Contract sprayers and larger farms need to treat wet, steep or small fields where a tractor does damage or cannot go. They want a crop-spraying quadcopter that two people can lift from a pickup, open, fill and fly within minutes. We sell through dealers, who also repair the machines, so blades, arms and lamps must change with ordinary keys.

The machine flies from the battery our dealers already stock: 14 cells, 51.8 V, 22 Ah, 7 kg, 170 x 104 mm in plan and 249 mm tall over its handle. A sprung catch sits on each narrow side and the lead leaves the top. The tank must lift out upward without tools for rinsing. Drop size must be adjustable in flight without changing the rate. The pilot needs a forward view, obstacle warning and steady height over the crop. Pesticide and fertiliser wet everything, and the machine is hosed down daily.

We have assembly, machining, sheet-metal and electronics test in house. Outside we use foundries, forges, laminators, moulders, extruders, thermoformers, press shops, tube benders, board makers and motor winders.

| Target or limit | Value |
|---|---|
| Yearly volume | 1,500 |
| Payload | 20 L, 20 kg |
| Mass with battery, tank empty | 30 kg at most |
| Height | 650 mm at most |
| Folded, blades fitted | 1.9 x 0.7 m at most |
| Folding | by hand, no tools |
| Flight from a full tank, one charge | 7 min at least |
| Greatest lift | 1.7 times take-off weight at least |
| Spray rate | 7 L/min at least |
| Full tank stays in place | 3 g upward jolt |
| Level landing, full | 3 g |
| Factory cost without battery | €3,000 at most |

The designer's answer:

**What 45 kg in the air asks**

An 18 kg machine, a 7 kg battery and 20 kg of liquid make 45 kg, or 441 N. Each rotor carries 110 N in hover. A 3 g level landing puts 441 x 3 = 1,323 N on the feet.

**A tank that goes through the body**

The liquid belongs midway between the rotors, so that emptying the tank does not shift the balance. A 210 x 242 mm tank needs about 394 mm of height for 20 L.

| Choice | Taken | Rejected | Why it loses |
|---|---|---|---|
| Tank | through the body, sump 90 mm above ground | on top of the body | with this footprint and these legs 386 + 394 = 780 mm, over the 650 limit |
| | | slung below | comes out only downward |
| Folding | sideways, on vertical pins | downward | a 530 mm arm hits the ground from 357 mm |
| Rotor | 914 mm | 762 mm | 6.6 min of flight |
| Body | one moulding and a metal lid | carbon plates and spacers | more pieces and dearer material |

The tank's shoulders rest on the body, and its top with the cap stands at 575 mm. With the latches turned, and hose elbow and float plug pulled off, it lifts out by hand.

**Giving a body with a hole its stiffness back**

The tank leaves two rails, 31.5 mm wide and about 41 mm deep at the middle. As open nylon channels they would twist under the arms. A 2.5 mm aluminium top plate, glued and screwed to the rim, makes them boxes. The twisting constant rises from about 2,900 mm⁴ (sum of bt³/3) to about 130,000 mm⁴ (4A² over the sum of s/t, with A = 1,100 mm²), even with the plate counted as nylon. Eight M4 screws also tie the plate to steel backing plates behind the hinges. I estimate that the rotors rise 2 mm in hover from the body's give; this is still to be tested.

**Arms that pass each other**

Folded, both arms of a side lie 198 mm from the centre line, and each rotor ends 415 mm past the middle. At one height they would collide, so the rear arms sit 60 mm above the front ones. The tubes then pass with 20 mm between them. With the blades swung outward the length is 2 x (415 + 427) = 1,684 mm. The nozzles set the width: 2 x (198 + 72 + 40) = 620 mm.

Lift bends the arm upward, while a toggle latch beside the pin holds mainly sideways. A threaded sleeve holds the joint all round and comes free in five turns by hand. Sprung clips hold the folded arms.

At full power a rotor lifts 210 N. Just past the hinge spigot the 40 x 37 mm tube sees 210 x 0.45 = 94.5 N m. With a section modulus of 1,683 mm³ that is 56 MPa, which is low for carbon, but the tube pin's holes, 6 mm inside the spigot's end, roughly treble it; the lay-up's strength and fatigue life there must be worked out. The sleeve's joint sees 210 x 0.516 = 108 N m and needs about 108 / 0.01 = 10,800 N of preload to stay shut all round its narrow face. At a friction of 0.15 that takes some 80 N m, more than a hand gives, so the sleeve must get a lever. Carbon is worth its price here, because four long arms are where weight is easiest to save.

**Rotors sized by the battery**

I estimate 4.9 N m at 2,750 rpm in hover, which is 1.41 kW per rotor. At 86% efficiency four take 127 A, and pump and nozzles add 8 A. Using 80% of the charge gives 22 x 0.8 / 135 h = 7.8 min. Power goes up as diameter goes down, so 762 mm rotors would draw about 160 A in all.

At 3,800 rpm lift is (3,800 / 2,750)² = 1.9 times the weight and takes 9.4 N m. The motor gives 5.5 N m rated and 11 N m peak, so it drives the propeller directly. Its shaft runs in two sealed 6001 bearings. The controllers are rated 80 A, 150 A peak, for 32 A in hover and a little over 80 A at peak. Neighbouring blade tips clear by 49 mm in plan.

Moulded nylon blades serve the cost aim; carbon ones would be lighter but dearer. The neck is deep, and is cored from below to keep the moulding thin.

**Drops independent of rate**

A pressure nozzle ties drop size to flow. A spinning disc sets it by speed. At 4 L/min and 16,000 rpm the 56 mm disc needs (4/60) x 1,675 x 0.028² = 0.088 N m, and its motor is rated 0.09 N m. That leaves 2% for air drag and bearings, so the motor must be stronger, or the top speed lower at full flow. One disc hangs under each rear arm on a folding stalk. One 8 L/min pump feeds both, through a two-channel meter that reveals a blocked side.

**Keeping the tank in and the feet under**

At 3 g the full tank pulls up with 630 N. If it pivots on its rear edge, each of two turn latches takes 630 x 120 / 93 / 2, or about 410 N. Even at the tongue's tip, 12 mm beyond its seat, that is 410 x 12 / 30 = 164 MPa, against 276 MPa yield.

The skids are 20 x 1.5 mm aluminium tube. With the weight at the middle, the front feet, 174 mm away, take more than the rear ones at 247 mm: 1,323 x 247 / 421 / 2 = 388 N each. At the front knee, 98 mm from the foot, that gives 38 N m, or 101 MPa. At the cross bar's bolt hole 27 N m give 104 MPa on the weakened section, against 276 MPa yield.

**Materials and processes at 1,500 a year**

| Pieces | Material | Process and what it asks |
|---|---|---|
| Frame | PA6-GF30 | moulded; slides form the hinge pads |
| Canopy, tail cover | PC-ABS | moulded, painted; drafted sides |
| Nose cover, battery tray, clips, blades, nozzle holders | PA6-GF30 | moulded; even walls, draft |
| Top plate | aluminium 5052 | blank pressed; gentle bends |
| Tank | HDPE | rotation moulded; no undercuts |
| Latch keepers | HDPE | moulded, welded into the tank |
| Hinge roots, mounts, motor bases and bells, leg sockets, stalk clamps | aluminium A380 | die cast; main fits and threads machined |
| Hinge sockets | 42CrMo4 | investment cast, hardened |
| Skids, cross bar | aluminium 6061 | bent or sawn tube |
| Latches, brackets | aluminium | laser cut; flat, or one bend |
| Backing plates, leg plates | stainless 304 | blanked and bent, or laser cut flat |
| Lamp lenses | PC | moulded in a polished tool |

Stators, magnet rings, controllers, pump, meter, nozzle motors, radars, camera, avionics, arm tubes and the label are bought.

**Leads, hoses and water**

Two 16 mm² battery leads run through the left rail to the power board in the nose. Arm leads run inside the tubes, with loose turns that folding draws out. A bulkhead with sealed grommets parts the boards from the hoses. Each side has its own weep holes, and all hose joints lie outside the frame. The radars sit on a bar between the front legs, with a clear view ahead and down. A camera in the nose gives the pilot's view. Obstacle warning and height-keeping are to be tested.

Reaching the battery plug means passing the rotors, so the signal board has a cut-off for all four speed controllers, which the pilot's remote works without the flight controller. Two transistors in series can pull each pulse line to ground, one for each of the radio's two switched outputs, and a speed controller without pulses stops its rotor. In the air this drops the machine, so it must take two switches on the remote, one of them under a cover; the remote isn't in the model yet. A lost link leaves the outputs as they were, and without supply the transistors do not conduct, so neither trips it.

**Building and repairing**

Inserts, clips and hinges go into the frame first. Then come pump and nose cover, skids, battery tray, radars and boards, and after them the arms and motors. Leads are laid while the rails are open. The top plate closes them, and covers, label, tank and battery follow. Blades come off with two pivot screws and the hub plate. A lamp lens has one screw, but lens and lamp are also bedded in silicone, which must give way to a gasket and a screwed lamp before a key alone changes the lamp. An arm comes off with its hinge root, by four M5 screws that are reached with the arm folded; its motor's leads unplug at the speed controller and are drawn out of the tube. A rear arm's hose and nozzle lead must be freed as well.

**Against the brief**

| Target | Verdict |
|---|---|
| 1,500 a year | moulds and dies suit it; assembly hours are to be worked out |
| 20 L, 20 kg | not surely met: 20 L fills the tank to the brim, with nothing for moulding tolerance, so it must grow into the 75 mm free above |
| 30 kg | met, 25 kg |
| 650 mm high | met, 575 mm |
| 1.9 x 0.7 m folded | met, 1.68 x 0.62 m |
| Folding by hand | missed until a hand can tighten the sleeves; the time to open, fill and start is to be tested |
| 7 min | 7.8 min worked out; to be tested |
| 1.7 times lift | 1.9 worked out; to be tested |
| 7 L/min | pump rated 8 L/min; flow through the hoses is to be tested |
| Tank at 3 g | tongue holds; the screw's insert and the keepers' welds are to be tested |
| Landing at 3 g | tube holds; sockets and floor are to be tested |
| Daily hosing | to be tested |
| €3,000 | not costed; served by the one-piece frame, nylon blades and aluminium skids |

These weak spots remain, and I accept those for which no change is named:

- The need for blades of a known, safe life is missed: their fatigue life is unknown. A thrown blade can maim, so shielded starts to 3,800 rpm in a side wind, repeated until blades break, must set a life, well short of the first break, at which the flight controller refuses to start; if it is too short, the blades must be carbon, and dearer.
- Hover uses 89% of the motor's rated torque, by estimate, so the windings' heat on a hot day must be tested before release.
- One pump without section valves cannot spray from one side alone.
- With the radio's link or supply lost, the cut-off cannot be worked, and pulling the battery plug, past the rotors, is the only hard stop. If the supply fails later, a cut already made ends too. This stays open: a latching stop that needs neither, worked from outside the rotors, must be added.
- The top plate is glued down, so a damaged lead in the rails is hard to replace.
- With the battery out, one side must be folded before the other. If both rear arms go first, the machine tips onto its nose. I estimate its 18 kg then lie 230 mm ahead of the middle; the battery's 7 kg, 188 mm behind it, bring that to (18 x 230 - 7 x 188) / 25 = 113 mm, inside the front feet at 174 mm. So a label on the tail cover, near the plug, says to unplug the battery but leave it in until the arms are folded, and to put it back before they are opened. It helps only those who read it, so the hazard remains: the front feet must stand beyond 230 mm, or a lock must hold the battery in until the arms are folded.

The blades' life limit, the sleeves' lever, the latching stop and the cure for tipping are not yet in the model that follows. No machine may be sold until they are in, and until they and the cut-off are proven.

design.py (build123d, millimetres) builds the pieces and their assembly, and ends with product, the parts list, where each made piece names the folder of its shop programs. Its other words: bodies: what moves as one, the first standing still; joins: how the copies of a body hold; joints: a tree, each at 0 in the pose drawn; stops: copies that meet at the end of a range; followers: pushed along until they touch; cables: drawn only; order: each copy with the way it comes from, and how far; show: about six seconds of the product at work; limbs: a latch, tab or flap that bends as part of its piece; carries: the load of its use; yearly: how many are made in a year; spec: the ratings, loads, sizes and flows of such a product; drives: what moves each axis; tools: tool points with their payload; balances: it walks, flies, swims or balances. Part 1 of 5:

FILE: design.py
"""20 L crop-spraying quadcopter. The nose points to -y, and the drone's left side is +x."""
import functools
import math

from build123d import *


# ---------------------------------------------------------------- axes
CORNERS = [(1, -1), (-1, -1), (1, 1), (-1, 1)]  # front left, front right, rear left, rear right
ROOT_X, ROOT_Y = 145, 155  # where an arm's axis leaves the face of its hinge root
ARM_ANGLE, ARM_LENGTH = 38, 530  # from the cross axis; root face to rotor axis
FRONT_Z, REAR_Z = 357, 417  # the rear arms fold over the front ones
FOLD = 90 + ARM_ANGLE
PIN_SIDE, PIN_BACK, PIN_D, PIN_LENGTH = 36, 7, 6, 50
PIVOT_R, BLADE_SWING = 30, 91
STALK_SWING = 95  # the folded nozzle clears the front arm


def slope(degrees):
    return math.tan(math.radians(degrees))


def polar(radius, degrees):
    return radius * math.cos(math.radians(degrees)), radius * math.sin(math.radians(degrees))


def at_root(out, side, fore=1):
    """A point of the plan on the left side: so far out along the rear (fore = -1: front) arm, and so far toward its hinge pin."""
    c, s = polar(1, ARM_ANGLE)
    return ROOT_X + out * c + side * s, fore * (ROOT_Y + out * s - side * c)


def left_and_right(half):
    """An outline, or a list of places, from its left half."""
    return [*half, *[(-p[0], *p[1:]) for p in reversed(half)]]


GATE_FLAT = 0.5  # flats where gates are cut off

# ---------------------------------------------------------------- arm hinge
ROOT_T, ROOT_HALF, ROOT_REAR, KNUCKLE_R = 14, 26, 32.5, 7
BARREL_D, BARREL_PITCH, BARREL_LENGTH, BARREL_BORE = 48, 3, 14, 34  # Tr 48 x 3
THREAD_DEPTH, THREAD_TIP, THREAD_FLANK, THREAD_PLAY, NUT_BORE = 1.75, 1.1, 15, 0.1, 45
RELIEF_D, RELIEF_W = 44.3, 5.2
ROOT_SCREWS = [(u, v) for u in (-26, 26) for v in (-19.5, 19.5)]
ROOT_POCKETS = [(-29, -20, -13, 13, 10), *[(x - 3.8, x + 3.8, y - 2.6, y + 2.6, 10) for x in (-14.5, 14.5) for y in (-20, 20)],
                *[(-6, 6, y - 2, y + 2, 8) for y in (-21.5, 21.5)]]  # from and to in x and y, and the depth
ROOT_SEAT, SLOT_W, SLOT_FLOOR, SET_SCREW_Y = 8, 22.6, 11.5, 18.5
ROOT_PILOT_D, ROOT_PILOT_H, CONE_D, CONE_H = 9, 3.5, 39.5, 2  # pilots of the root in its pad, and the cone that centres the socket in the root
TONGUE_W, TONGUE_IN, TONGUE_OUT, LEAF_T, EYE_D, BUSH_D, BUSH_LENGTH = 20, 13, 19.5, 9, 13, 8, 8
FLANGE_D, FLANGE_T, FLANGE_BORE, SPIGOT_D, SPIGOT_BORE, SPIGOT_END, TUBE_PIN_AT = 44.6, 8, 26, 36.8, 32, 80, 74
TUBE_PIN_D, TUBE_PIN_LENGTH, STOP_PIN_LENGTH = 4, 4, 6  # the lower pin stands proud, and stops the undone sleeve short of the clip
TUBE_START = BARREL_LENGTH + FLANGE_T
SLEEVE_D, SLEEVE_GAP, SLEEVE_GRIP, SLEEVE_NECK, SLEEVE_RIM, SLEEVE_END, NECK_D, RIM_D = 55, 0.5, 37, 46, 50, 56, 48, 50
SLEEVE_BORE, SLEEVE_THREAD_END, SLEEVE_CHAMFER, LOCK_TURNS = 40.4, BARREL_LENGTH - 0.5, 2, 5
SEAL_AT, SEAL_CORD, SEAL_GROOVE_W, SEAL_GROOVE_D = 29, 2, 3, 43.4  # O-ring 40 x 2, squeezed 15%
BACKING_T, BACKING_W, BACKING_H, TAB_W, TAB_END, TAB_SCREW, TAB_TIES, CABLE_HOLE = 3, 64, 50, 34, 37, 30, 11, 25
TUBE_D, TUBE_BORE, TUBE_PAST = 40, 37, 10  # carbon tube 40 x 37; it ends just past the rotor's axis

# ---------------------------------------------------------------- frame and covers
WALL, BEAM_T, PAD_T, RIB_T, FRAME_DRAFT, PLAN_Z = 3.5, 4.5, 4.2, 2.6, 0.6, 400
NOSE_Y, NOSE_X, CHEEK_X, CHEEK_Y, RAIL_X, FLARE_Y, TAIL_Y = -320, 55, 129, -246, 138, 100, 290
PAD_FROM, PAD_TO = -34, 39
FRONT_FLOOR, REAR_FLOOR = FRONT_Z - 31, REAR_Z - 31
RIM_UP, PLATE_T = ROOT_HALF + 0.5, 2.5  # the top plate lies on the rim, and the covers and the tank on the plate
FRONT_RIM, REAR_RIM = FRONT_Z + RIM_UP, REAR_Z + RIM_UP
FRONT_SEAT, REAR_SEAT = FRONT_RIM + PLATE_T, REAR_RIM + PLATE_T
DECK = FRONT_FLOOR + WALL
RAIL_END, RAIL_SLOPE, RAMP_Y, NOSE_BREAK, NOSE_SLOPE = 96, 11, 66, -185, 20.7
RAMP_Z = FRONT_RIM + (RAIL_END + RAMP_Y) * slope(RAIL_SLOPE)
RIM_LINE = [(NOSE_BREAK, FRONT_RIM, 0), (-RAIL_END, FRONT_RIM, 2 * PLATE_T), (RAMP_Y, RAMP_Z, 2 * PLATE_T), (RAIL_END, REAR_RIM, PLATE_T), (400, REAR_RIM, 0)]  # y, z and the bend's radius
NOSE_LINE = [(NOSE_BREAK - 200, FRONT_SEAT - 200 * slope(NOSE_SLOPE)), (NOSE_BREAK, FRONT_SEAT)]
FLOOR_LINE = [(-400, FRONT_FLOOR), (-98, FRONT_FLOOR), (-72, 348), (80, 375), (96, REAR_FLOOR), (400, REAR_FLOOR)]
NOSE_PLAN = [(NOSE_X, NOSE_Y, 6), (CHEEK_X, CHEEK_Y, 6)]  # x, y and the corner's radius
TAIL_PLAN = [(125, 253, 8), (80, TAIL_Y, 8)]
FRAME_PLAN = left_and_right([
    *NOSE_PLAN, (*at_root(0, PAD_FROM, -1), 0), (*at_root(-ROOT_T, PAD_FROM, -1), 0), (*at_root(-ROOT_T, PAD_TO, -1), 0), (RAIL_X, -FLARE_Y, 3),
    (RAIL_X, FLARE_Y, 3), (*at_root(-ROOT_T, PAD_TO), 0), (*at_root(-ROOT_T, PAD_FROM), 0), (*at_root(0, PAD_FROM), 0), *TAIL_PLAN])
PAD_EDGES = {3: FRONT_Z, 7: REAR_Z, 15: REAR_Z, 19: FRONT_Z}  # the edges of that outline to which the hinge roots are bolted
RAIL_EDGES = (4, 5, 6, 16, 17, 18)  # with the tank bay's walls, the floor and the top plate, these make the box that carries the arms' moments
BAY_X, BAY_FRONT, BAY_REAR, BAY_CORNER, BAY_PAD_Y = 106.5, -121.5, 127.5, 15, 122  # the tank has 1 mm of play
TANK_BAY = left_and_right([(BAY_X - BAY_CORNER, BAY_FRONT, 2), (BAY_X, BAY_FRONT + BAY_CORNER, 2), (BAY_X, BAY_REAR - BAY_CORNER, 2), (BAY_X - BAY_CORNER, BAY_REAR, 2)])
WELL_X, WELL_FRONT, WELL_REAR = 89, 132.5, 243
BATTERY_BAY = left_and_right([(WELL_X, WELL_FRONT, 5), (WELL_X, WELL_REAR, 5)])
GUIDE_X, GUIDE_Y, GUIDE_H = 60, 30, 24  # ribs that hold tank and battery at the rim
BULKHEAD_Y, BULKHEAD_T, BULKHEAD_Z, BULKHEAD_HOLES = -154, 3, 362, (66, 15, -15, -66)  # it shuts the boards off from hoses, rails and arms
RIB_H = 8
DECK_RIBS = [*[((x, y), (x, BULKHEAD_Y - 1)) for x, y in left_and_right([(18, -282), (68, -262)])], *[((side * 68, -215), (side * 135, -215)) for side in (1, -1)]]
DRAIN_D, DRAINS = 4, left_and_right([(30, -311), (76, -208), (100, -146), (142, -114), (45, 280)])
HOSE_HOLE, DECK_HOLES = (126, -110), [*left_and_right([(82, -229)]), (-48, -138)]
BOSS_D, RAIL_SCREW_X = 7, RAIL_X + 2.5
PLATE_POSTS = [(0, -128), *left_and_right([(40, -152), (119.5, 190), (100, 266.5), (25, 284.5), (30, 248.5)])]  # screws of the top plate
PLATE_LUGS = [(0, 126.5), *left_and_right([(97.5, -112.5), (98, 119), (RAIL_SCREW_X, -70), (RAIL_SCREW_X, 54)])]  # and those whose bosses hang from the rim
TANK_WINDOW = left_and_right([(81, -122.5, 3), (107, -96.5, 3), (107, 103.5, 3), (88, 122.5, 3)])  # in the top plate
PLATE_EAR = [(-3, -10, 0), (5, -4, 4), (5, 4, 4), (-3, 10, 0)]  # round a screw on the rail
GROMMET_HOLE, GROMMET_BORE, GROMMET_PANEL, GROMMET_LIP, GROMMET_BEAD, GROMMET_LAND = 12, 8, 3, 2, 0.8, 18
ARM_GROMMET_BORE = 21

COVER_T, COVER_DRAFT, GASKET_T, GASKET_W, GASKET_GAP = 2.4, 1.5, 2, 3.5, 1.65
WING = at_root(0, 53)
CANOPY_PLAN = left_and_right([*NOSE_PLAN, (*at_root(0, PAD_FROM, -1), 4), (WING[0], -WING[1], 6), (115, -WING[1], 6), (100, -128, 4)])
CANOPY_PLAN_Z, CANOPY_EDGE = 368, 2.5
CROWN_X = (0, 14, 28, 38, 48, 60, 70, 78, 88, 100, 115, 135, 160, 185)
CROWN = {  # the canopy's height at each y, for the x above: a spine, a channel, a ridge and a hollow flank
    -335: (345, 345, 344, 344, 343, 341, 339, 338, 335, 331, 326, 319, 310, 302),
    -304: (373, 373, 372.5, 372, 371, 368, 365, 362.5, 359, 354, 348, 340, 330, 321),
    -275: (398, 398, 397.5, 397, 395, 391, 387, 383.5, 378.5, 373, 367, 359, 349, 340),
    -246: (421.5, 421, 419, 417.5, 415.5, 412.5, 410, 405, 398, 391, 385, 377, 368, 358),
    -215: (444, 442.5, 439, 436.5, 435, 433.5, 432.5, 427.5, 417, 407, 399, 392, 382, 372),
    -183: (464.5, 462, 457, 454.5, 453.5, 453.5, 453, 448.5, 436, 424, 413, 402, 392, 384),
    -150: (482, 479, 473, 470.5, 470, 471, 472, 467.5, 455, 442, 429, 415, 401, 392),
    -105: (501, 497.5, 490.5, 488, 487.5, 489.5, 491, 487, 475, 461, 446, 428, 407, 394)}
NOSE_POSTS = left_and_right([(53, -302, 342), (114, -238, 364)])  # cover screws: x, y and the top of the post
TAIL_POSTS = left_and_right([(66, 274, REAR_RIM)])
SCREW_WELL_D, SCREW_WELL_FLOOR = 6.4, 3
TAIL_HALF = [(WELL_X + 0.5, WELL_REAR + 0.5, 5), (WELL_X + 0.5, 128, 4.5), (100, 128, 2), (115, WING[1], 6), (*WING, 6), (*at_root(0, PAD_FROM), 4), *TAIL_PLAN]
TAIL_COVER_PLAN, TAIL_TOP = left_and_right(TAIL_HALF), 466
TAIL_FACETS = [((120, 0, TAIL_TOP), (0.24, 0, 1)), ((0, 281, TAIL_TOP), (0, 0.6, 1)), ((112, 249, TAIL_TOP), (0.4, 0.44, 1))]  # a point and the outward normal
SOCKET_AT, SOCKET_SCREWS, SOCKET_BODY = (106, 212), 24, (19, 36, 3)
LABEL_AT, LABEL = (56, 257), (64, 20, 0.25)  # on the flat of the tail cover, behind the battery

CHIN_Z, CHIN_REAR, CHIN_LEAN, CHIN_T, CHIN_FIN = 273, -217, 14, 2.5, -185
CHIN_PLAN = left_and_right([(NOSE_X, NOSE_Y, 6), (CHEEK_X, CHEEK_Y, 5), (127, CHIN_REAR, 0)])
CHIN_SCREWS = left_and_right([(36, -292), (92, -240)])
CAMERA_Z, CAMERA_W, CAMERA_H, CAMERA_T, LAMP_X, CAMERA_SCREWS = 292, 92, 28, 10, 31, [(-16, 8), (16, -8)]

CLIP_Y, CLIP_DROP, CLIP_W, CLIP_WALL, CLIP_TAPER, CLIP_CATCH, CLIP_SCREW = (-22, 27), 25, 22, 4.5, 1, 3, 16  # two jaws of 60 N/mm hold 13 N m about the hinge pin
CLIP_INSERT = (5, 4)  # outside and length
CLIP_FOOT, CLIP_FOOT_TAPER, CLIP_KNEE, CLIP_EYES = (4, 44, 20), 6, 15, [(9, 0, 10.5), (18, 1, 5), (19, -5.5, 5), (24.5, -11.5, 5), (28.5, -18, 4), (33.7, -24.6, 5)]

# ---------------------------------------------------------------- tank
TANK_WALL, TANK_R, GRIP_R, TANK_TOP, SUMP_Z = 3, 8, 5, 523, 90
TANK_SHOULDERS = [  # a point and the outward normal of each facet of the left half
    ((0, 0, TANK_TOP), (0, 0, 1)), ((0, -90, TANK_TOP), (0, -0.55, 1)), ((0, 108, TANK_TOP), (0, 0.6, 1)),
    ((0, -126, 385), (0, -1, 0.02)), ((0, 126, 450), (0, 1, 0.02)), ((154, 0, 400), (1, 0, 0.025)), ((84, 0, TANK_TOP), (0.62, 0, 0.78)),
    ((152, -85, 385), (0.57, -0.82, 0.02)), ((152, 85, 420), (0.57, 0.82, 0.02)),
    ((84, -88, 521), (0.53, -0.54, 0.65)), ((84, 106, 521), (0.53, 0.45, 0.7)),
    ((0, -RAIL_END, FRONT_RIM + PLATE_T / math.cos(math.radians(RAIL_SLOPE))), (0, slope(RAIL_SLOPE), -1)),
    ((0, RAMP_Y - PLATE_T, RAMP_Z + PLATE_T), (0, REAR_RIM - RAMP_Z, RAMP_Y - RAIL_END)), ((0, 0, FRONT_SEAT + 1), (0, 0, -1))]
TANK_BELLY = [
    ((0, 0, 486), (0, 0, 1)), ((105, 0, 400), (1, 0, -0.02)), ((0, -121, 380), (0, -1, -0.02)), ((0, 121, 440), (0, 1, -0.02)),
    ((105, -96, 380), (1, -1, -0.03)), ((105, 103, 440), (1, 1, -0.03)),
    ((0, 0, SUMP_Z), (0, 0, -1)), ((100, 0, 146), (0.72, 0, -0.69)), ((0, -58, SUMP_Z), (0, -0.7, -0.72)), ((0, 52, SUMP_Z), (0, 0.75, -0.66))]
TANK_GRIP = [((0, 0, 492), (0, 0, -1)), ((0, -96, 492), (0, 1, -0.2)), ((55, 0, 492), (1, 0, -0.2)), ((0, -200, 0), (0, -1, 0)), ((0, 0, 600), (0, 0, 1))]
GROOVE_X, GROOVE_D, GROOVE_Z = 102.5, 20, (260, 394)  # down the middle of each side
NECK_AT, FILLER_D, FILLER_PITCH, FILLER_FOOT, FILLER_TOP, FILLER_BORE, COLLAR_D = (-87, 14), 100, 3, 532, 565, 88, 114
FILLER_HOLE, FILLER_LEAD_D, FILLER_THREAD, FILLER_RELIEF = 92, 95.5, 24.5, 11  # thread 100 x 3, from the neck's foot
OUTLET_AT, OUTLET_D, LEVEL_AT, LEVEL_D = (0, -22), 24, (0, 24), 16  # bulkhead fittings M24 x 1.5 and M16 x 1.5
FITTING_PITCH, FITTING_THREAD, FITTING_LIP, FITTING_NUT_H, COUPLING_D = 1.5, 12, 4, 7, 16
CAP_D, CAP_SKIRT_D, CAP_H, CAP_T, CAP_RIBS, CAP_RIB_W, CAP_SEAL_T, VENT_D = 108, 104, 26, 3, 12, 12, 2, 12
CAP_TOP, CAP_BORE, CAP_TURNS = FILLER_TOP + GASKET_GAP + CAP_T, 96.5, 5
CAP_THREAD = CAP_TURNS * FILLER_PITCH
LATCH_X, LATCH_Y, LATCH_Z, LATCH_SWING = 120, 27, 360, 90  # a turn latch under each rail holds the tank down
LATCH_T, LATCH_W, LATCH_REACH, LEVER_W, LEVER_LENGTH = 3, 20, 24, 12, 38  # its tongue and its lever
LATCH_PAD_D, LATCH_BOSS_D, LATCH_BOSS_H, LATCH_STOP_D, LATCH_STOP_AT = 24, 11, 13, 6, 24  # its seat and stops on the frame
LATCH_PIN_D, LATCH_PIN_LENGTH, LATCH_HOLE, LATCH_INSERT = 5, 6, 5.3, (4, 8)  # shoulder screw 5 x 6, M4, in an insert M4 x 8
LATCH_WASHER, LATCH_SPRING, LATCH_SPRINGS = (5.3, 15, 1), (5.2, 10, 0.4), 4  # disc springs DIN 2093 B 10 in series, 2.8 high when free and 2 as fitted
LATCH_SPRING_H = (LATCH_PIN_LENGTH - LATCH_T - LATCH_WASHER[2]) / LATCH_SPRINGS
KEEPER_Y, KEEPER_D, KEEPER_FLANGE_T, KEEPER_HOLE, KEEPER_WALL = 32, 50, 1.5, 42, 2.5  # in each side of the tank, behind its groove
KEEPER_SLOT, KEEPER_DEPTH, KEEPER_R, LATCH_PLAY = (34, 6, 1.5), 11, 1, 1  # length, height and corner; the tongue lies just over the slot's floor

# ---------------------------------------------------------------- battery
BATTERY_W, BATTERY_L, BATTERY_Z, BATTERY_H, HANDLE_H = 170, 104, 256, 229, 20
BATTERY_Y = (WELL_FRONT + WELL_REAR) / 2
TRAY_T, TRAY_PLAY, TRAY_DRAFT, EAR_T = 2.5, 0.3, 0.5, 4
TRAY_SCREWS = left_and_right([(100, 150), (55, 255)])
TRAY_RIBS, TRAY_RIB_X = (-45, -15, 15, 45), 92
TRAY_WINDOWS, TRAY_WINDOW_W, TRAY_WINDOW_Z, CATCH = (-30, 0, 30), 18, (285, 366), 2.5

# ---------------------------------------------------------------- undercarriage
SKID_D, SKID_WALL, SKID_BEND, FOOT_D, FOOT_LENGTH, SKID_X = 20, 1.5, 40, 32, 76, 157
LEG_TILT, LEG_TURN, SKID_LEAN = 22, (28, 18), 0.19  # off the vertical; front and rear leg's heading off the long axis; x lost for each mm of height
SKID_LINE = [(-271, 87), (-234, FOOT_D / 2), (-114, FOOT_D / 2), (-43, 105), (106, 105), (184, FOOT_D / 2), (306, FOOT_D / 2), (349, 75)]  # y, z
FOOT_Y, FOOT_BORE = (-174, 247), 19
LEG_SOCKET_D, LEG_SOCKET_LENGTH, LEG_STOP, LEG_FLANGE_T, LEG_SCREWS, LEG_BOLT = 27, 40, 10, 7.5, 21, 27
LEG_PLATE_T, LEG_PLATE = 3, left_and_right([(5, -11, 6), (26.5, -4, 3.5), (26.5, 4, 3.5), (5, 11, 6)])
BAR_D, BAR_Z, TEE_LENGTH, TEE_T, TEE_REACH, BAR_SHORT, TEE_BOLT, TEE_GAP = 16, 187, 40, 3, 40, 13, 28, 0.6
BRACKET_T, BRACKET_W, BRACKET_Z, BRACKET_TOP, BRACKET_TOE, BRACKET_BOLT, SADDLE_T = 2, 96, 168, 250, 32, 40, 3
FRONT_RADAR, FRONT_RADAR_Z, FRONT_RADAR_SCREWS = (64, 20, 74), 217, [(x, z) for x in (-22, 22) for z in (-10, 24)]
DOWN_RADAR, DOWN_RADAR_SCREWS = (86, 66, 18), [(-38, 20), (38, 20)]

# ---------------------------------------------------------------- rotor drive: the origin is where the rotor's axis crosses the tube's
MOUNT_IN, MOUNT_OUT, MOUNT_T, CLAMP_BORE, MOUNT_BORE = -42, 44, 3.5, 40.1, 36
TRAY_IN, TRAY_HALF, TRAY_UNDER, MOUNT_TOP, MOUNT_WALL = -80, 27, 24.5, 48, 2.5
KEEL_Z, KEEL_END, KEEL_HALF, SLIT_W, CLAMP_SCREWS, CLAMP_SCREW_Z = -35, 27, 7.5, 3, (-35, 0), -28.5
MOTOR_SCREWS, MOTOR_EAR_T = [(x, y) for x in (-20, 20) for y in (-32, 32)], 6
MOUNT_RIB_X, MOUNT_PINS = -31, (-18, 2)  # on each side; the pins set the rotor upright and keep the mount on the tube
MOTOR_PILOT_D, MOTOR_PILOT_H = 7, 1.5  # round each of the motor's screws
GUARD_SCREWS, GUARD_T = [(x, y) for x in (-22, 14) for y in (-14, 14)], 2
HOOD_SCREWS, HOOD_H, HOOD_T = [(-74.5, -21), (-74.5, 21)], 20, 2
WIRE_WINDOW, LENS_SCREW_Z = (14, 39, 26), -29
LENS_D, LENS_LENGTH, LENS_T = 44, 26, 2.2
MOTOR_D, MOTOR_H, BASE_D, BASE_T, TOWER_D, TOWER_H, STATOR_SEAT_D, STATOR_Z = 104, 38, 100, 4, 36, 27, 42, 8
STATOR_D, STATOR_H, SLOTS, POLES, AIR_GAP, YOKE_BORE, RING_Z, LIP_Z = 96, 20, 36, 42, 0.4, 100.8, 5, 32
BEARING_SEAT, STATOR_PLAY, STATOR_KEY = 27.98, 0.04, (25.5, 4, 12)  # the stator slips on, so that it doesn't squeeze the upper bearing; radius, size and length of its dowel
VENTS, VENT_W, VENT_SPAN = (-9.5, 0, 9.5), 7, (29, 46)  # air comes in through the base beside the mount
BELL_VANES, BELL_FOOT_W, VANE_H = 12, 8, 3.5  # and leaves between the feet of the bell's vanes
SHAFT_D, BEARING_D, BEARING_W, INNER_RING_D, SHAFT_HEAD = 12, 28, 8, 17.1, (16, 2)  # sealed bearings 6001 with C3 clearance
BELL_PRESS, BELL_T, BELL_HUB_D, BELL_HUB_Z, BELL_SPIGOT_Z, PHASE_HOLE = 0.1, 3, 36, 29, 29, (-32, 0)
HUB_T, HUB_R, HUB_HALF, POST_D, HUB_SCREWS = 8, 12, 15, 12, [(x, y) for x in (-8, 8) for y in (-10, 10)]
HUB_WEBS = [(-17.8, -14), (-2, 2), (14, 17.8)]
BLADE_ROOT_T, BLADE_WASHER_T, HUB_PLATE_T, HUB_PLATE_R, HUB_PLATE_HALF, HUB_SQUEEZE = 10, 2.5, 3, 10, 13, 0.2
HUB_H = HUB_T + BLADE_ROOT_T + 2 * BLADE_WASHER_T
BLADE_ROWS = [  # from the pivot: span, leading edge, trailing edge, pitch angle, thickness; 36 inch propeller
    (0, 10.5, -10.5, 0, 9), (14, 11.5, -11.5, 0, 9.5), (28, 15, -15, 2, 10.5), (50, 24, -24, 11, 8), (75, 31, -33, 17, 6), (105, 34, -42, 19, 5), (135, 33, -45, 18, 4.8),
    (180, 30, -37, 16, 4.4), (240, 26, -29, 13.5, 4), (300, 22, -23, 11.5, 3.4), (360, 18, -18, 10, 2.8), (400, 15, -14, 9, 2.4), (418, 12, -13, 8.7, 2), (427, 4, -11, 8.5, 1.6)]
BLADE_EDGE = 0.9
BLADE_NECK, BLADE_RUN_OUT, BLADE_CAMBER = 20, 60, (28, 105)  # from the pivot: the root tapers from the first to the second, and the camber grows over the third
BLADE_FLUTES = [[(2, 8, 1.4), (11, 2, 6), (50, 8.5, 50), (85, 12, 1.5), (85, 16, 1.5), (50, 15.5, 40), (21, 7.5, 30)],  # they core the neck from below
                [(2, -8, 1.4), (12, -7.5, 30), (28, -5, 50), (85, 0, 1.5), (85, 7, 1.5), (50, 4, 50), (24, -1, 30), (11, -2, 6)]]
FLUTE_ROOF, FLUTE_R = [((0, 0, 1.5), (0, -0.1, 1)), ((60, 0, 0.5), (0.15, -0.25, 1))], 1  # a point and the normal of their roof and of their run-out

# ---------------------------------------------------------------- nozzle: the origin is on the tube's axis, with y toward the stalk
STALK_AT, STALK_CLAMP_W, STALK_BOSS_D, STALK_BOSS_Y, STALK_FACE_D = -60, 30, 25, 29, 30
STOP_R, STOP_ANGLE, STOP_H, STOP_DRAFT = 9.4, 60, 6, 2  # the stop post is a sector outside the friction washer
LUG_Y, LUG_T, STALK_Y, STALK_D, STALK_WALL, STALK_TOP, STALK_END = STALK_BOSS_Y + 1, 9, 45, 22, 1.5, -22, -164
STALK_SOCKET_D, STALK_SOCKET_LENGTH, HEAD_TOP, HOSE_Y, INLET_Y = 28, 26, -18, 49.5, 41
HOSE_SLOT, HOSE_GROMMET_T, HOSE_GROMMET_H = (14, 10, 4.5), 1, 3  # length, width and corner of the way into the stalk
PIVOT_WASHER_D, PIVOT_WASHER_T, SPRING_D, SPRING_T, SPRING_CONE = 18, 1.6, 12.5, 0.7, 0.07  # the disc springs as fitted
NOZZLE_Y, NOZZLE_TOP, NOZZLE_D, NOZZLE_H, HOLDER_T, NOZZLE_SCREWS = 72, -168, 52, 64, 4, (-16, 16)
GUARD_RING_D, GUARD_RING_H, GUARD_SPOKES = 80, 12, 8
DISC_D, DISC_T, DISC_Z, DISC_VANES, DISC_TEETH = 56, 2, -246, 36, 72  # 4 L/min takes 0.088 N m at 16000 rpm
HOSE_WINDOW = (-128, 40, 16)  # in the rear tubes

# ---------------------------------------------------------------- under the covers, all
PUMP_AT, PUMP_SCREWS, PUMP_AXIS_Z = (0, -188), [(x, y) for x in (-55, 55) for y in (-20, 20)], -34
PUMP_PORTS = [(-16, 12), (-42, 9)]  # x and hose size of inlet and outlet
METER_AT, METER_SCREWS = (0, -140), [(-33, 0), (33, 0)]
BOARD_T, POWER_BOARD_T = 1.6, 3
POWER_BOARD, POWER_AT, POWER_HOLES = (140, 80), (0, -199, 345), [(x, y) for x in (-31, 31) for y in (-35, 35)]
TERMINAL_ROWS, TERMINAL_PITCH, TERMINAL_HOLE = 6, 2.54, 1.5  # the battery's terminals are pressed in with 36 pins each
POWER_TOP = POWER_AT[2] + POWER_BOARD_T
POWER_PLUGS = {"battery +": (20, 8), "battery -": (-4, 8),
               "drive 1 +": (63, 14), "drive 1 -": (49, 14), "drive 3 +": (57, -4), "drive 3 -": (43, -4),
               "drive 2 +": (-63, 14), "drive 2 -": (-49, 14), "drive 4 +": (-57, -4), "drive 4 -": (-43, -4),
               "nozzle 1": (52, -32), "module": (17, -32), "spray": (1, -32), "pump": (-17, -32), "nozzle 2": (-52, -32)}
SIGNAL_BOARD, SIGNAL_AT, SIGNAL_HOLES = (104, 44), (0, -263, 340), [(x, y) for x in (-47, 47) for y in (-17, 17)]
SIGNAL_PLUGS = {"drive 1": (38, 16), "drive 3": (29, 16), "controller": (12, 16), "sensors": (-10, 16), "drive 4": (-29, 16), "drive 2": (-38, 16), "supply": (-46, 0), "camera": (46, 0),
                "front radar": (36, -16), "down radar": (25, -16), "radio": (12.5, -16), "battery": (0.5, -16), "spray": (-11, -16), "meter": (-23, -16), "level": (-33, -16)}
STANDOFF_H, STANDOFF_STUD, SHELF, SHELF_T = 40, 8, (72, 80), 2
SHELF_Z = POWER_TOP + STANDOFF_H
CONTROLLER, RECEIVER, RADIO, MODULE, ANTENNA = (54, 72, 18), (28, 42, 13), (64, 46, 22), (54, 40, 16), (9, 30, 1)
RADIO_AT, MODULE_AT, RECEIVER_Y = (40, -262), (-40, -262), (-301, 265)
ANTENNA_Y, ANTENNA_Z, TAIL_GROMMET = -226.5, 308, (-48, 262)


# ================================================================ features that many pieces share
UP, DOWN = (0, 0, 1), (0, 0, -1)
ON = (Align.CENTER, Align.CENTER, Align.MIN)
UNDER = (Align.CENTER, Align.CENTER, Align.MAX)


def sides_of(outline):
    return [(Vector(b[:2]) - Vector(a[:2])).normalized() for a, b in zip(outline, [*outline[1:], outline[0]])]


def inset(outline, inward):
    """A counter-clockwise outline of (x, y, radius) corners with its edges moved inward (one size, or one for each edge)."""
    inward = inward if isinstance(inward, list) else [inward] * len(outline)
    ways, corners = sides_of(outline), []
    for k, (x, y, radius) in enumerate(outline):
        bend = ways[k - 1].cross(ways[k]).Z
        tip = Vector(x, y) + (ways[k] * inward[k - 1] - ways[k - 1] * inward[k]) / bend
        corners.append((tip.X, tip.Y, radius and max(radius - math.copysign(1, bend) * min(inward[k - 1], inward[k]), 0.6)))
    return corners


def plan(outline, z=0.0, inward=0.0):
    """The face of such an outline at height z."""
    ways, turns = sides_of(outline), []
    for k, (x, y, radius) in enumerate(inset(outline, inward)):
        a, b, tip = ways[k - 1], ways[k], Vector(x, y, z)
        half = math.radians(a.get_angle(b)) / 2
        reach = radius * math.tan(half)
        turns.append((tip - a * reach, tip + (b - a).normalized() * radius * (1 / math.cos(half) - 1), tip + b * reach) if radius else (tip,))
    edges = []
    for here, after in zip(turns, [*turns[1:], turns[0]]):
        edges += [Edge.make_three_point_arc(*here)] if len(here) > 1 else []
        edges.append(Edge.make_line(here[-1], after[0]))
    return Face(Wire(edges))


def drafted(outline, z0, z1, true_at, draft, inward=0.0):
    """A prism from z0 to z1 that has the outline at height true_at and widens upward by the draft (one angle, or one for each edge)."""
    each = lambda v: v if isinstance(v, list) else [v] * len(outline)
    faces = [plan(outline, z, [d - (z - true_at) * slope(a) for d, a in zip(each(inward), each(draft))]) for z in (z0, z1)]
    return Solid.make_loft([f.outer_wire() for f in faces], ruled=True)


def oblong(x0, x1, y0, y1, radius=0):
    return [(x0, y0, radius), (x1, y0, radius), (x1, y1, radius), (x0, y1, radius)]


def above(line, lift=0.0, width=600):
    """All that lies over a line of (y, z) points, seen from the side."""
    points = [(y, z + lift) for y, z in line] + [(line[-1][0], 700), (line[0][0], 700)]
    return Solid.extrude(Face(Wire.make_polygon([(-width / 2, y, z) for y, z in points])), (width, 0, 0))


def over_rim(lift=0.0, width=600):
    """All that lies over the frame's rim behind the nose, or over a sheet of that thickness on it."""
    outline = [*RIM_LINE, (RIM_LINE[-1][0], 700, 0), (NOSE_BREAK, 700, 0)]
    return Solid.extrude(Plane.YZ.offset(-width / 2) * plan(outline, 0, [lift] * (len(RIM_LINE) - 1) + [0] * 3), (width, 0, 0))


def peg(at, along, d, length, draft=0.0):
    """A round boss, pin or hole that has the diameter d where it starts and narrows by the draft."""
    place = Plane(at, z_dir=along)
    return Solid.make_cone(d / 2, d / 2 - length * slope(draft), length, place) if draft else Solid.make_cylinder(d / 2, length, place)


def rib(a, b, z0, z1, thick=RIB_T, draft=0.6):
    """A rib from a to b in the plan, which rises (or hangs) from z0 to z1."""
    way = Vector(b) - Vector(a)
    outline = oblong(0, way.length, -thick / 2, thick / 2)
    body = drafted(outline, min(z0, z1), max(z0, z1), z0, math.copysign(draft, z0 - z1))
    return body.moved(Location(a, (0, 0, math.degrees(math.atan2(way.Y, way.X)))))


def turned(profile):
    """The solid that an (r, z) profile sweeps about z."""
    with BuildPart() as piece:
        with BuildSketch(Plane.XZ):
            Polygon(*profile, align=None)
        revolve(axis=Axis.Z)
    return piece.part


def ring(bore, outside, width):
    with BuildPart() as piece:
        with BuildSketch():
            Circle(outside / 2)
            Circle(bore / 2, mode=Mode.SUBTRACT)
        extrude(amount=width)
    return piece.part


def trim(facets, inward=0.0):
    """Cuts the piece in hand back to each (point, outward normal) facet and to its mirror image."""
    for (x, y, z), (a, b, c) in facets:
        for side in (1, -1) if a else (1,):
            normal = Vector(side * a, b, c).normalized()
            split(bisect_by=Plane(Vector(side * x, y, z) - normal * inward, z_dir=normal), keep=Keep.BOTTOM)


def faceted(facets, radius):
    """The convex body inside the facets, with all its edges rounded."""
    with BuildPart() as body:
        Box(700, 700, 1400)
        trim(facets, radius)
        offset(amount=radius, kind=Kind.ARC)
    return body.part


def gate_flat(at, way):
    """A small flat on the piece in hand, where its gate is cut off."""
    split(bisect_by=Plane(at, z_dir=way), keep=Keep.BOTTOM)


def drill(holes):
    """Cuts holes (mouth, way, diameter, depth[, "tap" or "ream"]) through the piece in hand."""
    add([peg(at, along, d, depth) for at, along, d, depth, *_ in holes], mode=Mode.SUBTRACT)


def casing(size, radius=3, edge=1.0):
    """The rounded housing of a bought module, standing on z = 0."""
    with BuildPart() as box:
        with BuildSketch():
            RectangleRounded(size[0], size[1], radius)
        extrude(amount=size[2])
        chamfer(box.edges().group_by(Axis.Z)[-1], edge)
    return box.part


def facing(at, way):
    """The place of a screw or fitting whose +z points that way."""
    return Plane(at, z_dir=way).location


# ================================================================ where the limbs stand
ARMS = [Location((sx * ROOT_X, sy * ROOT_Y, REAR_Z if sy > 0 else FRONT_Z), (0, 0, sy * (90 - sx * (90 - ARM_ANGLE)))) for sx, sy in CORNERS]
PIN_SIDES = [-sx * sy for sx, sy in CORNERS]  # also each rotor's hand: 1 turns clockwise, seen from above
AXIAL = Plane.YZ.location  # for pieces that are drawn along z and lie along the arm
HINGES = [arm * Rot(0 if side > 0 else 180, 0, 0) * AXIAL for arm, side in zip(ARMS, PIN_SIDES)]
MOUNTS = [arm * Pos(ARM_LENGTH, 0, 0) for arm in ARMS]
MOTORS = [mount * Pos(0, 0, MOUNT_TOP) for mount in MOUNTS]
HUBS = [motor * Pos(0, 0, MOTOR_H) * Rot(0, 0, 90) for motor in MOTORS]
PIVOTS = [[hub * Rot(0, 0, turn) * Pos(PIVOT_R, 0, HUB_T + BLADE_WASHER_T + BLADE_ROOT_T / 2) for turn in (0, 180)] for hub in HUBS]
STALKS = [mount * Pos(STALK_AT, 0, 0) * Rot(0, 0, turn) for mount, turn in zip(MOUNTS[2:], (0, 180))]

CLIP_REACH = at_root(-PIN_BACK, PIN_SIDE)[0] + PIN_SIDE - RAIL_X - 0.2


def clip_place(side, y, arm_z, flip):
    z = arm_z + flip * CLIP_DROP + CLIP_REACH * slope(FRAME_DRAFT)
    return Rot(0, 0, 90 - 90 * side) * Pos(RAIL_X + (z - PLAN_Z) * slope(FRAME_DRAFT), side * y, z) * Rot(0, FRAME_DRAFT, 0) * Rot(90 - 90 * flip, 0, 0)


CLIPS = [clip_place(side, y, z, flip) for y, z, flip in zip(CLIP_Y, (FRONT_Z, REAR_Z), (1, -1)) for side in (1, -1)]
CHIN_ANGLE = math.degrees(math.atan(CHIN_LEAN / (FRONT_FLOOR - CHIN_Z)))
CHIN_INSET = (PLAN_Z - FRONT_FLOOR) * slope(FRAME_DRAFT)
CAMERA = Pos(0, NOSE_Y + CHIN_INSET + (FRONT_FLOOR - CAMERA_Z) * slope(CHIN_ANGLE), CAMERA_Z) * Rot(90 + CHIN_ANGLE, 0, 0)

KNEES = [Vector(SKID_X - (z - FOOT_D / 2) * SKID_LEAN, y, z) for y, z in SKID_LINE]


def leg_place(side, fore, z):
    """On a leg's axis at height z, turned so that the leg leans toward +x on its way down."""
    knee, turn = (KNEES[0], LEG_TURN[0] - 90) if fore < 0 else (KNEES[-1], 90 - LEG_TURN[1])
    dx, dy = polar((z - knee.Z) * slope(LEG_TILT), turn)
    return Pos(side * (knee.X - dx), knee.Y - dy, z) * Rot(0, 0, 90 - side * (90 - turn))


LEGS = [leg_place(sx, sy, REAR_FLOOR if sy > 0 else FRONT_FLOOR) for sx, sy in CORNERS]
LEG_AXIS = Rot(0, -LEG_TILT, 0)
LEG_SEAT = LEG_SOCKET_D / 2 + 1
LEG_OUT = [-sx * sy for sx, sy in CORNERS]  # the socket's y that points outboard


def point(place, *xyz):
    return (place * Pos(*xyz)).position


def way(place, *xyz):
    return point(place, *xyz) - place.position


BACKING_Z = -ROOT_T - PAD_T  # the pad's inner face, along the arm
BACKINGS = [arm * Pos(BACKING_Z, 0, 0) * Rot(0, FRAME_DRAFT, 0) * Pos(-BACKING_Z, 0, 0) * AXIAL for arm in ARMS]
TAB_POSTS = [tuple(point(arm, -TAB_SCREW, 0, RIM_UP + PLATE_T)) for arm in ARMS]
TIE_SCREWS = [tuple(point(arm, -TAB_SCREW, y, RIM_UP + PLATE_T)) for arm in ARMS for y in (-TAB_TIES, TAB_TIES)]
CANOPY_SCREWS, TAIL_SCREWS = NOSE_POSTS + TAB_POSTS[:2], [(x, y, z + PLATE_T) for x, y, z in TAIL_POSTS] + TAB_POSTS[2:]

LATCH_SEATS = [facing((side * LATCH_X, LATCH_Y, LATCH_Z), DOWN) for side in (1, -1)]
LATCHES = [Pos(side * LATCH_X, LATCH_Y, LATCH_Z - LATCH_T / 2) * Rot(0, 90 - 90 * side, 0) * Pos(0, 0, -LATCH_T / 2) for side in (1, -1)]  # the right one is turned over
LATCH_STOPS = [Vector(LATCH_STOP_AT, end * (LEVER_W + LATCH_STOP_D) / 2).rotate(Axis.Z, end * LATCH_SWING / 2) for end in (1, -1)]  # beside the lever, shut and open
KEEPER_Z = LATCH_Z - LATCH_T - LATCH_PLAY + KEEPER_SLOT[1] / 2


def keeper_place(side):
    """On the belly's side wall, with z pointing out."""
    (x, _, z), (_, _, lean) = TANK_BELLY[1]
    return Plane((side * (x + (z - KEEPER_Z) * lean), KEEPER_Y, KEEPER_Z), x_dir=(0, 1, 0), z_dir=(side, 0, lean)).location


KEEPERS = [keeper_place(side) for side in (1, -1)]

BAR_ENDS = [leg_place(side, -1, BAR_Z).position for side in (1, -1)]
TEES = [Plane(end, x_dir=(-side, 0, 0), z_dir=Vector(-side, 0, 0).cross(way(leg * LEG_AXIS, 0, 0, 1))).location for end, leg, side in zip(BAR_ENDS, LEGS, (1, -1))]
TEE_LEG = Vector(*polar(1, math.degrees(math.acos(-way(LEGS[0] * LEG_AXIS, 0, 0, 1).X))))  # the leg's way up, as the tee is drawn
TEE_BOLTS = [(tee * Rot(90 - 90 * side, 0, 0) * Pos(x, 0, 0), d) for tee, side in zip(TEES, (-1, 1)) for x, d in ((0, SKID_D), (TEE_BOLT, BAR_D))]  # on the tube's axis, and the tube's size
BRACKET_Y = BAR_ENDS[0].Y - BAR_D / 2 - SADDLE_T


# ================================================================ frame and covers
def frame_skin(inward=0.0):
    """The frame's outline as a tall prism. The outer faces of the four pads are formed by slides and have no draft."""
    drafts, inwards = [FRAME_DRAFT] * len(FRAME_PLAN), [inward * BEAM_T / WALL if edge in RAIL_EDGES else inward for edge in range(len(FRAME_PLAN))]
    for edge, z in PAD_EDGES.items():
        drafts[edge], inwards[edge] = (FRAME_DRAFT, inward * PAD_T / WALL + (z - PLAN_Z) * slope(FRAME_DRAFT)) if inward else (0, 0)
    return drafted(FRAME_PLAN, 300, 470, PLAN_Z, drafts, inwards)


def bays(grown=0.0):
    return [drafted(bay, 290, 480, REAR_RIM, -FRAME_DRAFT, -grown * wall / WALL) for bay, wall in ((TANK_BAY, BEAM_T), (BATTERY_BAY, WALL))]


def bulkhead_face(ahead):
    """The left half of a line so far ahead of the bulkhead's wet face, which turns aslant to stay the end of the front pad."""
    side = PAD_FROM - ahead
    out = (at_root(0, side, -1)[1] - BULKHEAD_Y + ahead) / polar(1, ARM_ANGLE)[1]
    return [(*at_root(out, side, -1), 0), (*at_root(0, side, -1), 0)]


def height_on(line, y):
    (y0, z0, *_), (y1, z1, *_) = next(pair for pair in zip(line, line[1:]) if y <= pair[1][0])
    return z0 + (z1 - z0) * (y - y0) / (y1 - y0)


def spots(at, pattern):
    return [(at[0] + x, at[1] + y) for x, y in pattern]


INSERT_POSTS = [*NOSE_POSTS, *TAIL_POSTS, *[(x, y, POWER_AT[2]) for x, y in spots(POWER_AT, POWER_HOLES)]]
SIGNAL_POSTS = [(x, y, SIGNAL_AT[2]) for x, y in spots(SIGNAL_AT, SIGNAL_HOLES)]
LOW_BOSSES = [*[(x, y, 2.4) for x, y in CHIN_SCREWS + spots(METER_AT, METER_SCREWS)], *[(x, y, 3.5) for x, y in spots(PUMP_AT, PUMP_SCREWS) + TRAY_SCREWS]]  # pilots, from below
CLIP_HOLES = [(point(clip, 0.5, y, 0), way(clip, -1, 0, 0), CLIP_INSERT[0], BEAM_T + 1) for clip in CLIPS for y in (-CLIP_SCREW, CLIP_SCREW)]
GROMMETS = [*DECK_HOLES, *left_and_right([HOSE_HOLE])]
PAD_HOLES = [(point(hinge, u, v, 0.5 - ROOT_T), way(hinge, 0, 0, -1), d, PAD_T + 1) for hinge in HINGES for u, v, d in [(0, 0, CABLE_HOLE), *[(u, v, ROOT_PILOT_D) for u, v in ROOT_SCREWS]]]
BULKHEAD_WALL = BULKHEAD_T + 2 * (FRONT_RIM - BULKHEAD_Z) * slope(FRAME_DRAFT)  # at its holes
BULKHEAD_FACE = BULKHEAD_Y - (BULKHEAD_T + BULKHEAD_WALL) / 2
CABLE_HOLES = [((x, BULKHEAD_FACE - 0.5, BULKHEAD_Z), (0, 1, 0), CABLE_HOLE, BULKHEAD_WALL + 1) for x in BULKHEAD_HOLES]


def on_rim(x, y):
    """A place on the rim, square to it."""
    return Pos(x, y, height_on(RIM_LINE, y)) * Rot(RAIL_SLOPE if abs(y) < RAIL_END else 0, 0, 0)


PLATE_SCREWS = [on_rim(x, y) for x, y in PLATE_POSTS + PLATE_LUGS]
EAR_SCREWS = [place for place in PLATE_SCREWS if abs(place.position.X) > RAIL_X]
PLATE_PILOTS = [(place.position, DOWN, 2.4, 11.8) for place in PLATE_SCREWS if abs(place.position.X) < RAIL_X]
RAIL_PILOTS = [(point(place, 0, 0, 0.5), way(place, *DOWN), 2.4, 16) for place in EAR_SCREWS]  # these lean, and are drilled


def bay_ribs():
    """They stand out from the walls at the rim: behind the tank, and all round the battery."""
    side_x, half = BATTERY_W / 2 + TRAY_PLAY, BATTERY_L / 2 + TRAY_PLAY
    spans = [((x, BAY_PAD_Y), (x, BAY_REAR + 1)) for x in (GUIDE_X, -GUIDE_X)]
    spans += [((x, BATTERY_Y + s * half), (x, BATTERY_Y + s * (half + 4))) for x in (GUIDE_X - 15, 15 - GUIDE_X) for s in (1, -1)]
    spans += [((s * side_x, BATTERY_Y + y), (s * (WELL_X + 1), BATTERY_Y + y)) for y in (GUIDE_Y, -GUIDE_Y) for s in (1, -1)]
    return [rib(a, b, REAR_RIM, REAR_RIM - GUIDE_H) for a, b in spans]


def latch_pads():
    """Under each rail: a level ring on which the latch bears, the boss of its screw, and a stop for each end of its swing."""
    seat = LATCH_SEATS[0].position
    with BuildPart() as pads:
        add(peg(seat, UP, LATCH_PAD_D, LATCH_BOSS_H, -1))
        add(peg(seat, UP, LATCH_PAD_D - 2 * RIB_T, LATCH_BOSS_H, 1), mode=Mode.SUBTRACT)
        add(peg(seat, UP, LATCH_BOSS_D, LATCH_BOSS_H, -1))
        add([peg(seat + stop - Vector(0, 0, LATCH_T), UP, LATCH_STOP_D - 0.1, LATCH_T + LATCH_BOSS_H, -1) for stop in LATCH_STOPS])
        add(above(FLOOR_LINE, WALL / 2), mode=Mode.SUBTRACT)
        mirror(about=Plane.YZ)
    return pads.part

@functools.cache
def frame_moulding():
    posts = [*INSERT_POSTS, *[(x, y, height_on(RIM_LINE, y)) for x, y in PLATE_POSTS]]
    with BuildPart() as room:
        add(frame_skin(WALL))
        add(above(FLOOR_LINE, WALL), mode=Mode.INTERSECT)
        add(bays(WALL), mode=Mode.SUBTRACT)
        add(drafted(left_and_right(bulkhead_face(BULKHEAD_T) + bulkhead_face(0)[::-1]), FRONT_FLOOR, FRONT_SEAT, FRONT_RIM, -FRAME_DRAFT), mode=Mode.SUBTRACT)
        add([rib(a, b, DECK - 1, DECK + RIB_H) for a, b in DECK_RIBS], mode=Mode.SUBTRACT)
        add([peg((x, y, z + 1), DOWN, BOSS_D, z + 1 - height_on(FLOOR_LINE, y), -0.6) for x, y, z in posts[len(INSERT_POSTS):]], mode=Mode.SUBTRACT)
        add([peg((x, y, z), DOWN, 8, z - height_on(FLOOR_LINE, y), -0.6) for x, y, z in INSERT_POSTS], mode=Mode.SUBTRACT)
        add([peg(post, DOWN, 6.5, post[2] - FRONT_FLOOR, -1) for post in SIGNAL_POSTS], mode=Mode.SUBTRACT)
        add([peg((x, y, height_on(FLOOR_LINE, y)), UP, d + 5, 14, 1) for x, y, d in LOW_BOSSES], mode=Mode.SUBTRACT)
        add([peg(seat.position, UP, LATCH_BOSS_D, LATCH_BOSS_H, 1) for seat in LATCH_SEATS], mode=Mode.SUBTRACT)
    with BuildPart() as frame:
        add(frame_skin())
        add(above(FLOOR_LINE), mode=Mode.INTERSECT)
        add(bays(), mode=Mode.SUBTRACT)
        add([peg(point(place, 0, 0, -6) + Vector(0, 0, 8), DOWN, BOSS_D + 0.4, 16, 1) for place in PLATE_SCREWS[len(PLATE_POSTS):]] + bay_ribs())
        add(latch_pads())
        add([above(NOSE_LINE), over_rim()], mode=Mode.SUBTRACT)
        add(room.part, mode=Mode.SUBTRACT)
        add([peg(post, DOWN, 4, 9) for post in INSERT_POSTS] + [peg(post, DOWN, 2.4, 10.5) for post in SIGNAL_POSTS], mode=Mode.SUBTRACT)
        drill(PLATE_PILOTS)
        add([peg(seat.position, UP, LATCH_INSERT[0] + 1, LATCH_INSERT[1] + 1.5) for seat in LATCH_SEATS], mode=Mode.SUBTRACT)
        add([peg((x, y, floor), UP, 5, z - floor - (14 if z > FRONT_RIM - 1 else 11.5), 0.7) for x, y, z in posts for floor in [height_on(FLOOR_LINE, y)]], mode=Mode.SUBTRACT)
        add([peg((x, y, height_on(FLOOR_LINE, y)), UP, d, 11.8) for x, y, d in LOW_BOSSES], mode=Mode.SUBTRACT)
        add([peg((x, y, height_on(FLOOR_LINE, y)), UP, DRAIN_D, WALL) for x, y in DRAINS], mode=Mode.SUBTRACT)
        add([peg(point(leg, x, 0, 0), UP, 5.5, WALL) for leg in LEGS for x in (-LEG_SCREWS, LEG_SCREWS)], mode=Mode.SUBTRACT)
        add([hole for x, y in GROMMETS for hole in (peg((x, y, FRONT_FLOOR), UP, GROMMET_HOLE, WALL), peg((x, y, FRONT_FLOOR + GROMMET_PANEL), UP, GROMMET_LAND, 1, -20))], mode=Mode.SUBTRACT)
    return frame.part


def make_frame():
    with BuildPart() as frame:
        add(frame_moulding())
        drill(CLIP_HOLES + PAD_HOLES + CABLE_HOLES + RAIL_PILOTS)
    return frame.part


WING_ROOT = RAIL_X + (WING[1] - FLARE_Y) / slope(ARM_ANGLE)  # where the covers' wings meet the frame's flare
PLATE_PLAN = left_and_right([
    *bulkhead_face(WALL), (at_root(0, PAD_FROM)[0], bulkhead_face(WALL)[1][1], 0), (*at_root(0, PAD_FROM, -1), 0), (WING[0], -WING[1], 6), (WING_ROOT, -WING[1], 3), (RAIL_X, -FLARE_Y, 3),
    (RAIL_X, FLARE_Y, 3), (WING_ROOT, WING[1], 3), (*WING, 6), (*at_root(0, PAD_FROM), 4), *TAIL_PLAN])
PLATE_EARS = [Location((at.X, at.Y, FRONT_RIM), (0, 0, 0 if at.X > 0 else 180)) for place in EAR_SCREWS for at in [point(place, 0, 0, PLATE_T / 2)]]
PLATE_WINDOWS = [TANK_WINDOW, BATTERY_BAY, oblong(SOCKET_AT[0] - 8.2, SOCKET_AT[0] + 8.2, SOCKET_AT[1] - 16.2, SOCKET_AT[1] + 16.2, 3)]
SOCKET_PILOTS = [(SOCKET_AT[0], SOCKET_AT[1] + y, 2.4) for y in (-SOCKET_SCREWS, SOCKET_SCREWS)]
LEG_ACCESS = [(at.X, at.Y, 11) for leg, x in ((LEGS[2], LEG_SCREWS), (LEGS[3], LEG_SCREWS), (LEGS[3], -LEG_SCREWS)) for at in [point(leg, x, 0, 0)]]  # the fourth lies under the socket
PLATE_HOLES = [*[(x, y, 3.4) for x, y, _ in TAB_POSTS + TAIL_POSTS], *[(x, y, 4.3) for x, y, _ in TIE_SCREWS], *LEG_ACCESS, (*TAIL_GROMMET, GROMMET_HOLE)]
PLATE_SINK = (3.2, 5.9)  # hole and countersink


def make_top_plate():
    """Bedded in polyurethane adhesive and screwed down, it closes the frame to a box, roofs the rails and ties the four hinge pads together."""
    hole, sink = PLATE_SINK
    with BuildPart() as plate:
        extrude(plan(PLATE_PLAN, FRONT_RIM), REAR_SEAT - FRONT_RIM, dir=UP)
        with Locations(*PLATE_EARS):
            add(Solid.extrude(plan(PLATE_EAR), (0, 0, REAR_SEAT - FRONT_RIM)))
        for window in PLATE_WINDOWS:
            extrude(plan(window, FRONT_RIM), REAR_SEAT - FRONT_RIM, dir=UP, mode=Mode.SUBTRACT)
        add(over_rim(), mode=Mode.INTERSECT)
        add(over_rim(PLATE_T), mode=Mode.SUBTRACT)
        drill([((x, y, FRONT_RIM), UP, d, REAR_SEAT - FRONT_RIM) for x, y, d in PLATE_HOLES + SOCKET_PILOTS])
        with Locations(*[place * Pos(0, 0, PLATE_T) for place in PLATE_SCREWS]):
            CounterSinkHole(hole / 2, sink / 2, PLATE_T + 0.1, 90)
    return plate.part


def crown(inward=0.0):
    """All that lies under the canopy's curved top, which is moved inward along its normal."""
    ys, rows = list(CROWN), list(CROWN.values())
    wires = []
    for j, (y, row) in enumerate(CROWN.items()):
        half = []
        for i, (x, z) in enumerate(zip(CROWN_X, row)):
            i0, i1, j0, j1 = max(i - 1, 0), min(i + 1, len(row) - 1), max(j - 1, 0), min(j + 1, len(ys) - 1)
            across = (row[i1] - row[i0]) / (CROWN_X[i1] - CROWN_X[i0]) if i else 0
            along = (rows[j1][i] - rows[j0][i]) / (ys[j1] - ys[j0])
            half.append((x, y, z - inward * math.hypot(1, across, along)))
        top = [*[(-x, y, z) for x, y, z in half[:0:-1]], *half]
        corners = [top[-1], (CROWN_X[-1], y, 280), (-CROWN_X[-1], y, 280), top[0]]
        wires.append(Wire([Edge.make_spline(top, parameters=[p[0] for p in top]), *[Edge.make_line(a, b) for a, b in zip(corners, corners[1:])]]))
    return Solid.make_loft(wires)


def canopy_body(inward=0.0):
    with BuildPart() as body:
        add(drafted(CANOPY_PLAN, 310, 510, CANOPY_PLAN_Z, -COVER_DRAFT, inward))
        add(crown(inward), mode=Mode.INTERSECT)
    return body.part


CANOPY_SEAT = [*NOSE_LINE, (0, FRONT_SEAT)]


def well_posts(screws):
    return [peg(at, UP, SCREW_WELL_D + 3.4, 70, -0.7) for at in screws]


def well_holes(screws):
    return [hole for x, y, z in screws for hole in (peg((x, y, z + SCREW_WELL_FLOOR), UP, SCREW_WELL_D, 70, -0.7), peg((x, y, z - 1), UP, 3.4, 5))]


def make_canopy():
    with BuildPart() as room:
        add(canopy_body(COVER_T))
        add(well_posts(CANOPY_SCREWS), mode=Mode.SUBTRACT)
    with BuildPart() as canopy:
        add(canopy_body())
        fillet(canopy.faces().filter_by(GeomType.BSPLINE).sort_by(SortBy.AREA)[-1].edges(), CANOPY_EDGE)
        add(above(CANOPY_SEAT, GASKET_GAP), mode=Mode.INTERSECT)
        add([peg(at, UP, SCREW_WELL_D + 3.4, SCREW_WELL_FLOOR + 2, -0.7) for at in CANOPY_SCREWS])
        add(room.part, mode=Mode.SUBTRACT)
        add(well_holes(CANOPY_SCREWS), mode=Mode.SUBTRACT)
    return canopy.part


def make_canopy_gasket():
    with BuildPart() as gasket:
        extrude(plan(CANOPY_PLAN, 320, 0.3), 80, dir=UP)
        extrude(plan(CANOPY_PLAN, 320, 0.3 + GASKET_W), 80, dir=UP, mode=Mode.SUBTRACT)
        add(above(CANOPY_SEAT), mode=Mode.INTERSECT)
        add(above(CANOPY_SEAT, GASKET_T), mode=Mode.SUBTRACT)
    return gasket.part


def tail_body(inward=0.0, z0=REAR_SEAT + GASKET_GAP):
    with BuildPart() as body:
        add(drafted(TAIL_COVER_PLAN, z0, TAIL_TOP - inward, REAR_SEAT, -COVER_DRAFT, inward))
        trim(TAIL_FACETS, inward)
    return body.part


def make_tail_cover():
    with BuildPart() as room:
        add(tail_body(COVER_T, REAR_SEAT - 5))
        add(well_posts(TAIL_SCREWS), mode=Mode.SUBTRACT)
    with BuildPart() as cover:
        add(tail_body())
        add([peg(at, UP, SCREW_WELL_D + 3.4, SCREW_WELL_FLOOR + 2, -0.7) for at in TAIL_SCREWS])
        add(room.part, mode=Mode.SUBTRACT)
        add(well_holes(TAIL_SCREWS), mode=Mode.SUBTRACT)
        with BuildSketch(Plane.XY.offset(TAIL_TOP)), Locations(SOCKET_AT):
            RectangleRounded(SOCKET_BODY[0] + 0.8, SOCKET_BODY[1] + 0.8, SOCKET_BODY[2] + 0.4)  # the battery socket stands through it
        extrude(amount=-COVER_T, mode=Mode.SUBTRACT)
    return cover.part


def make_fold_label():
    """Says when the battery may come out. It can be read with the battery in."""
    width, length, thick = LABEL
    with BuildPart() as label:
        extrude(plan(oblong(-width / 2, width / 2, -length / 2, length / 2, 2)), thick, dir=UP)
    return label.part


def make_tail_gasket():
    with BuildPart() as gasket:
        extrude(plan(TAIL_COVER_PLAN, 0, 0), GASKET_T, dir=UP)
        extrude(plan(TAIL_COVER_PLAN, 0, GASKET_W), GASKET_T, dir=UP, mode=Mode.SUBTRACT)
    return gasket.part


def chin_body(inward=0.0, top=FRONT_FLOOR):
    leans = [CHIN_ANGLE, COVER_DRAFT, COVER_DRAFT, COVER_DRAFT, CHIN_ANGLE, CHIN_ANGLE]
    return drafted(CHIN_PLAN, CHIN_Z + inward, top, FRONT_FLOOR, leans, [CHIN_INSET + inward / math.cos(math.radians(a)) for a in leans])
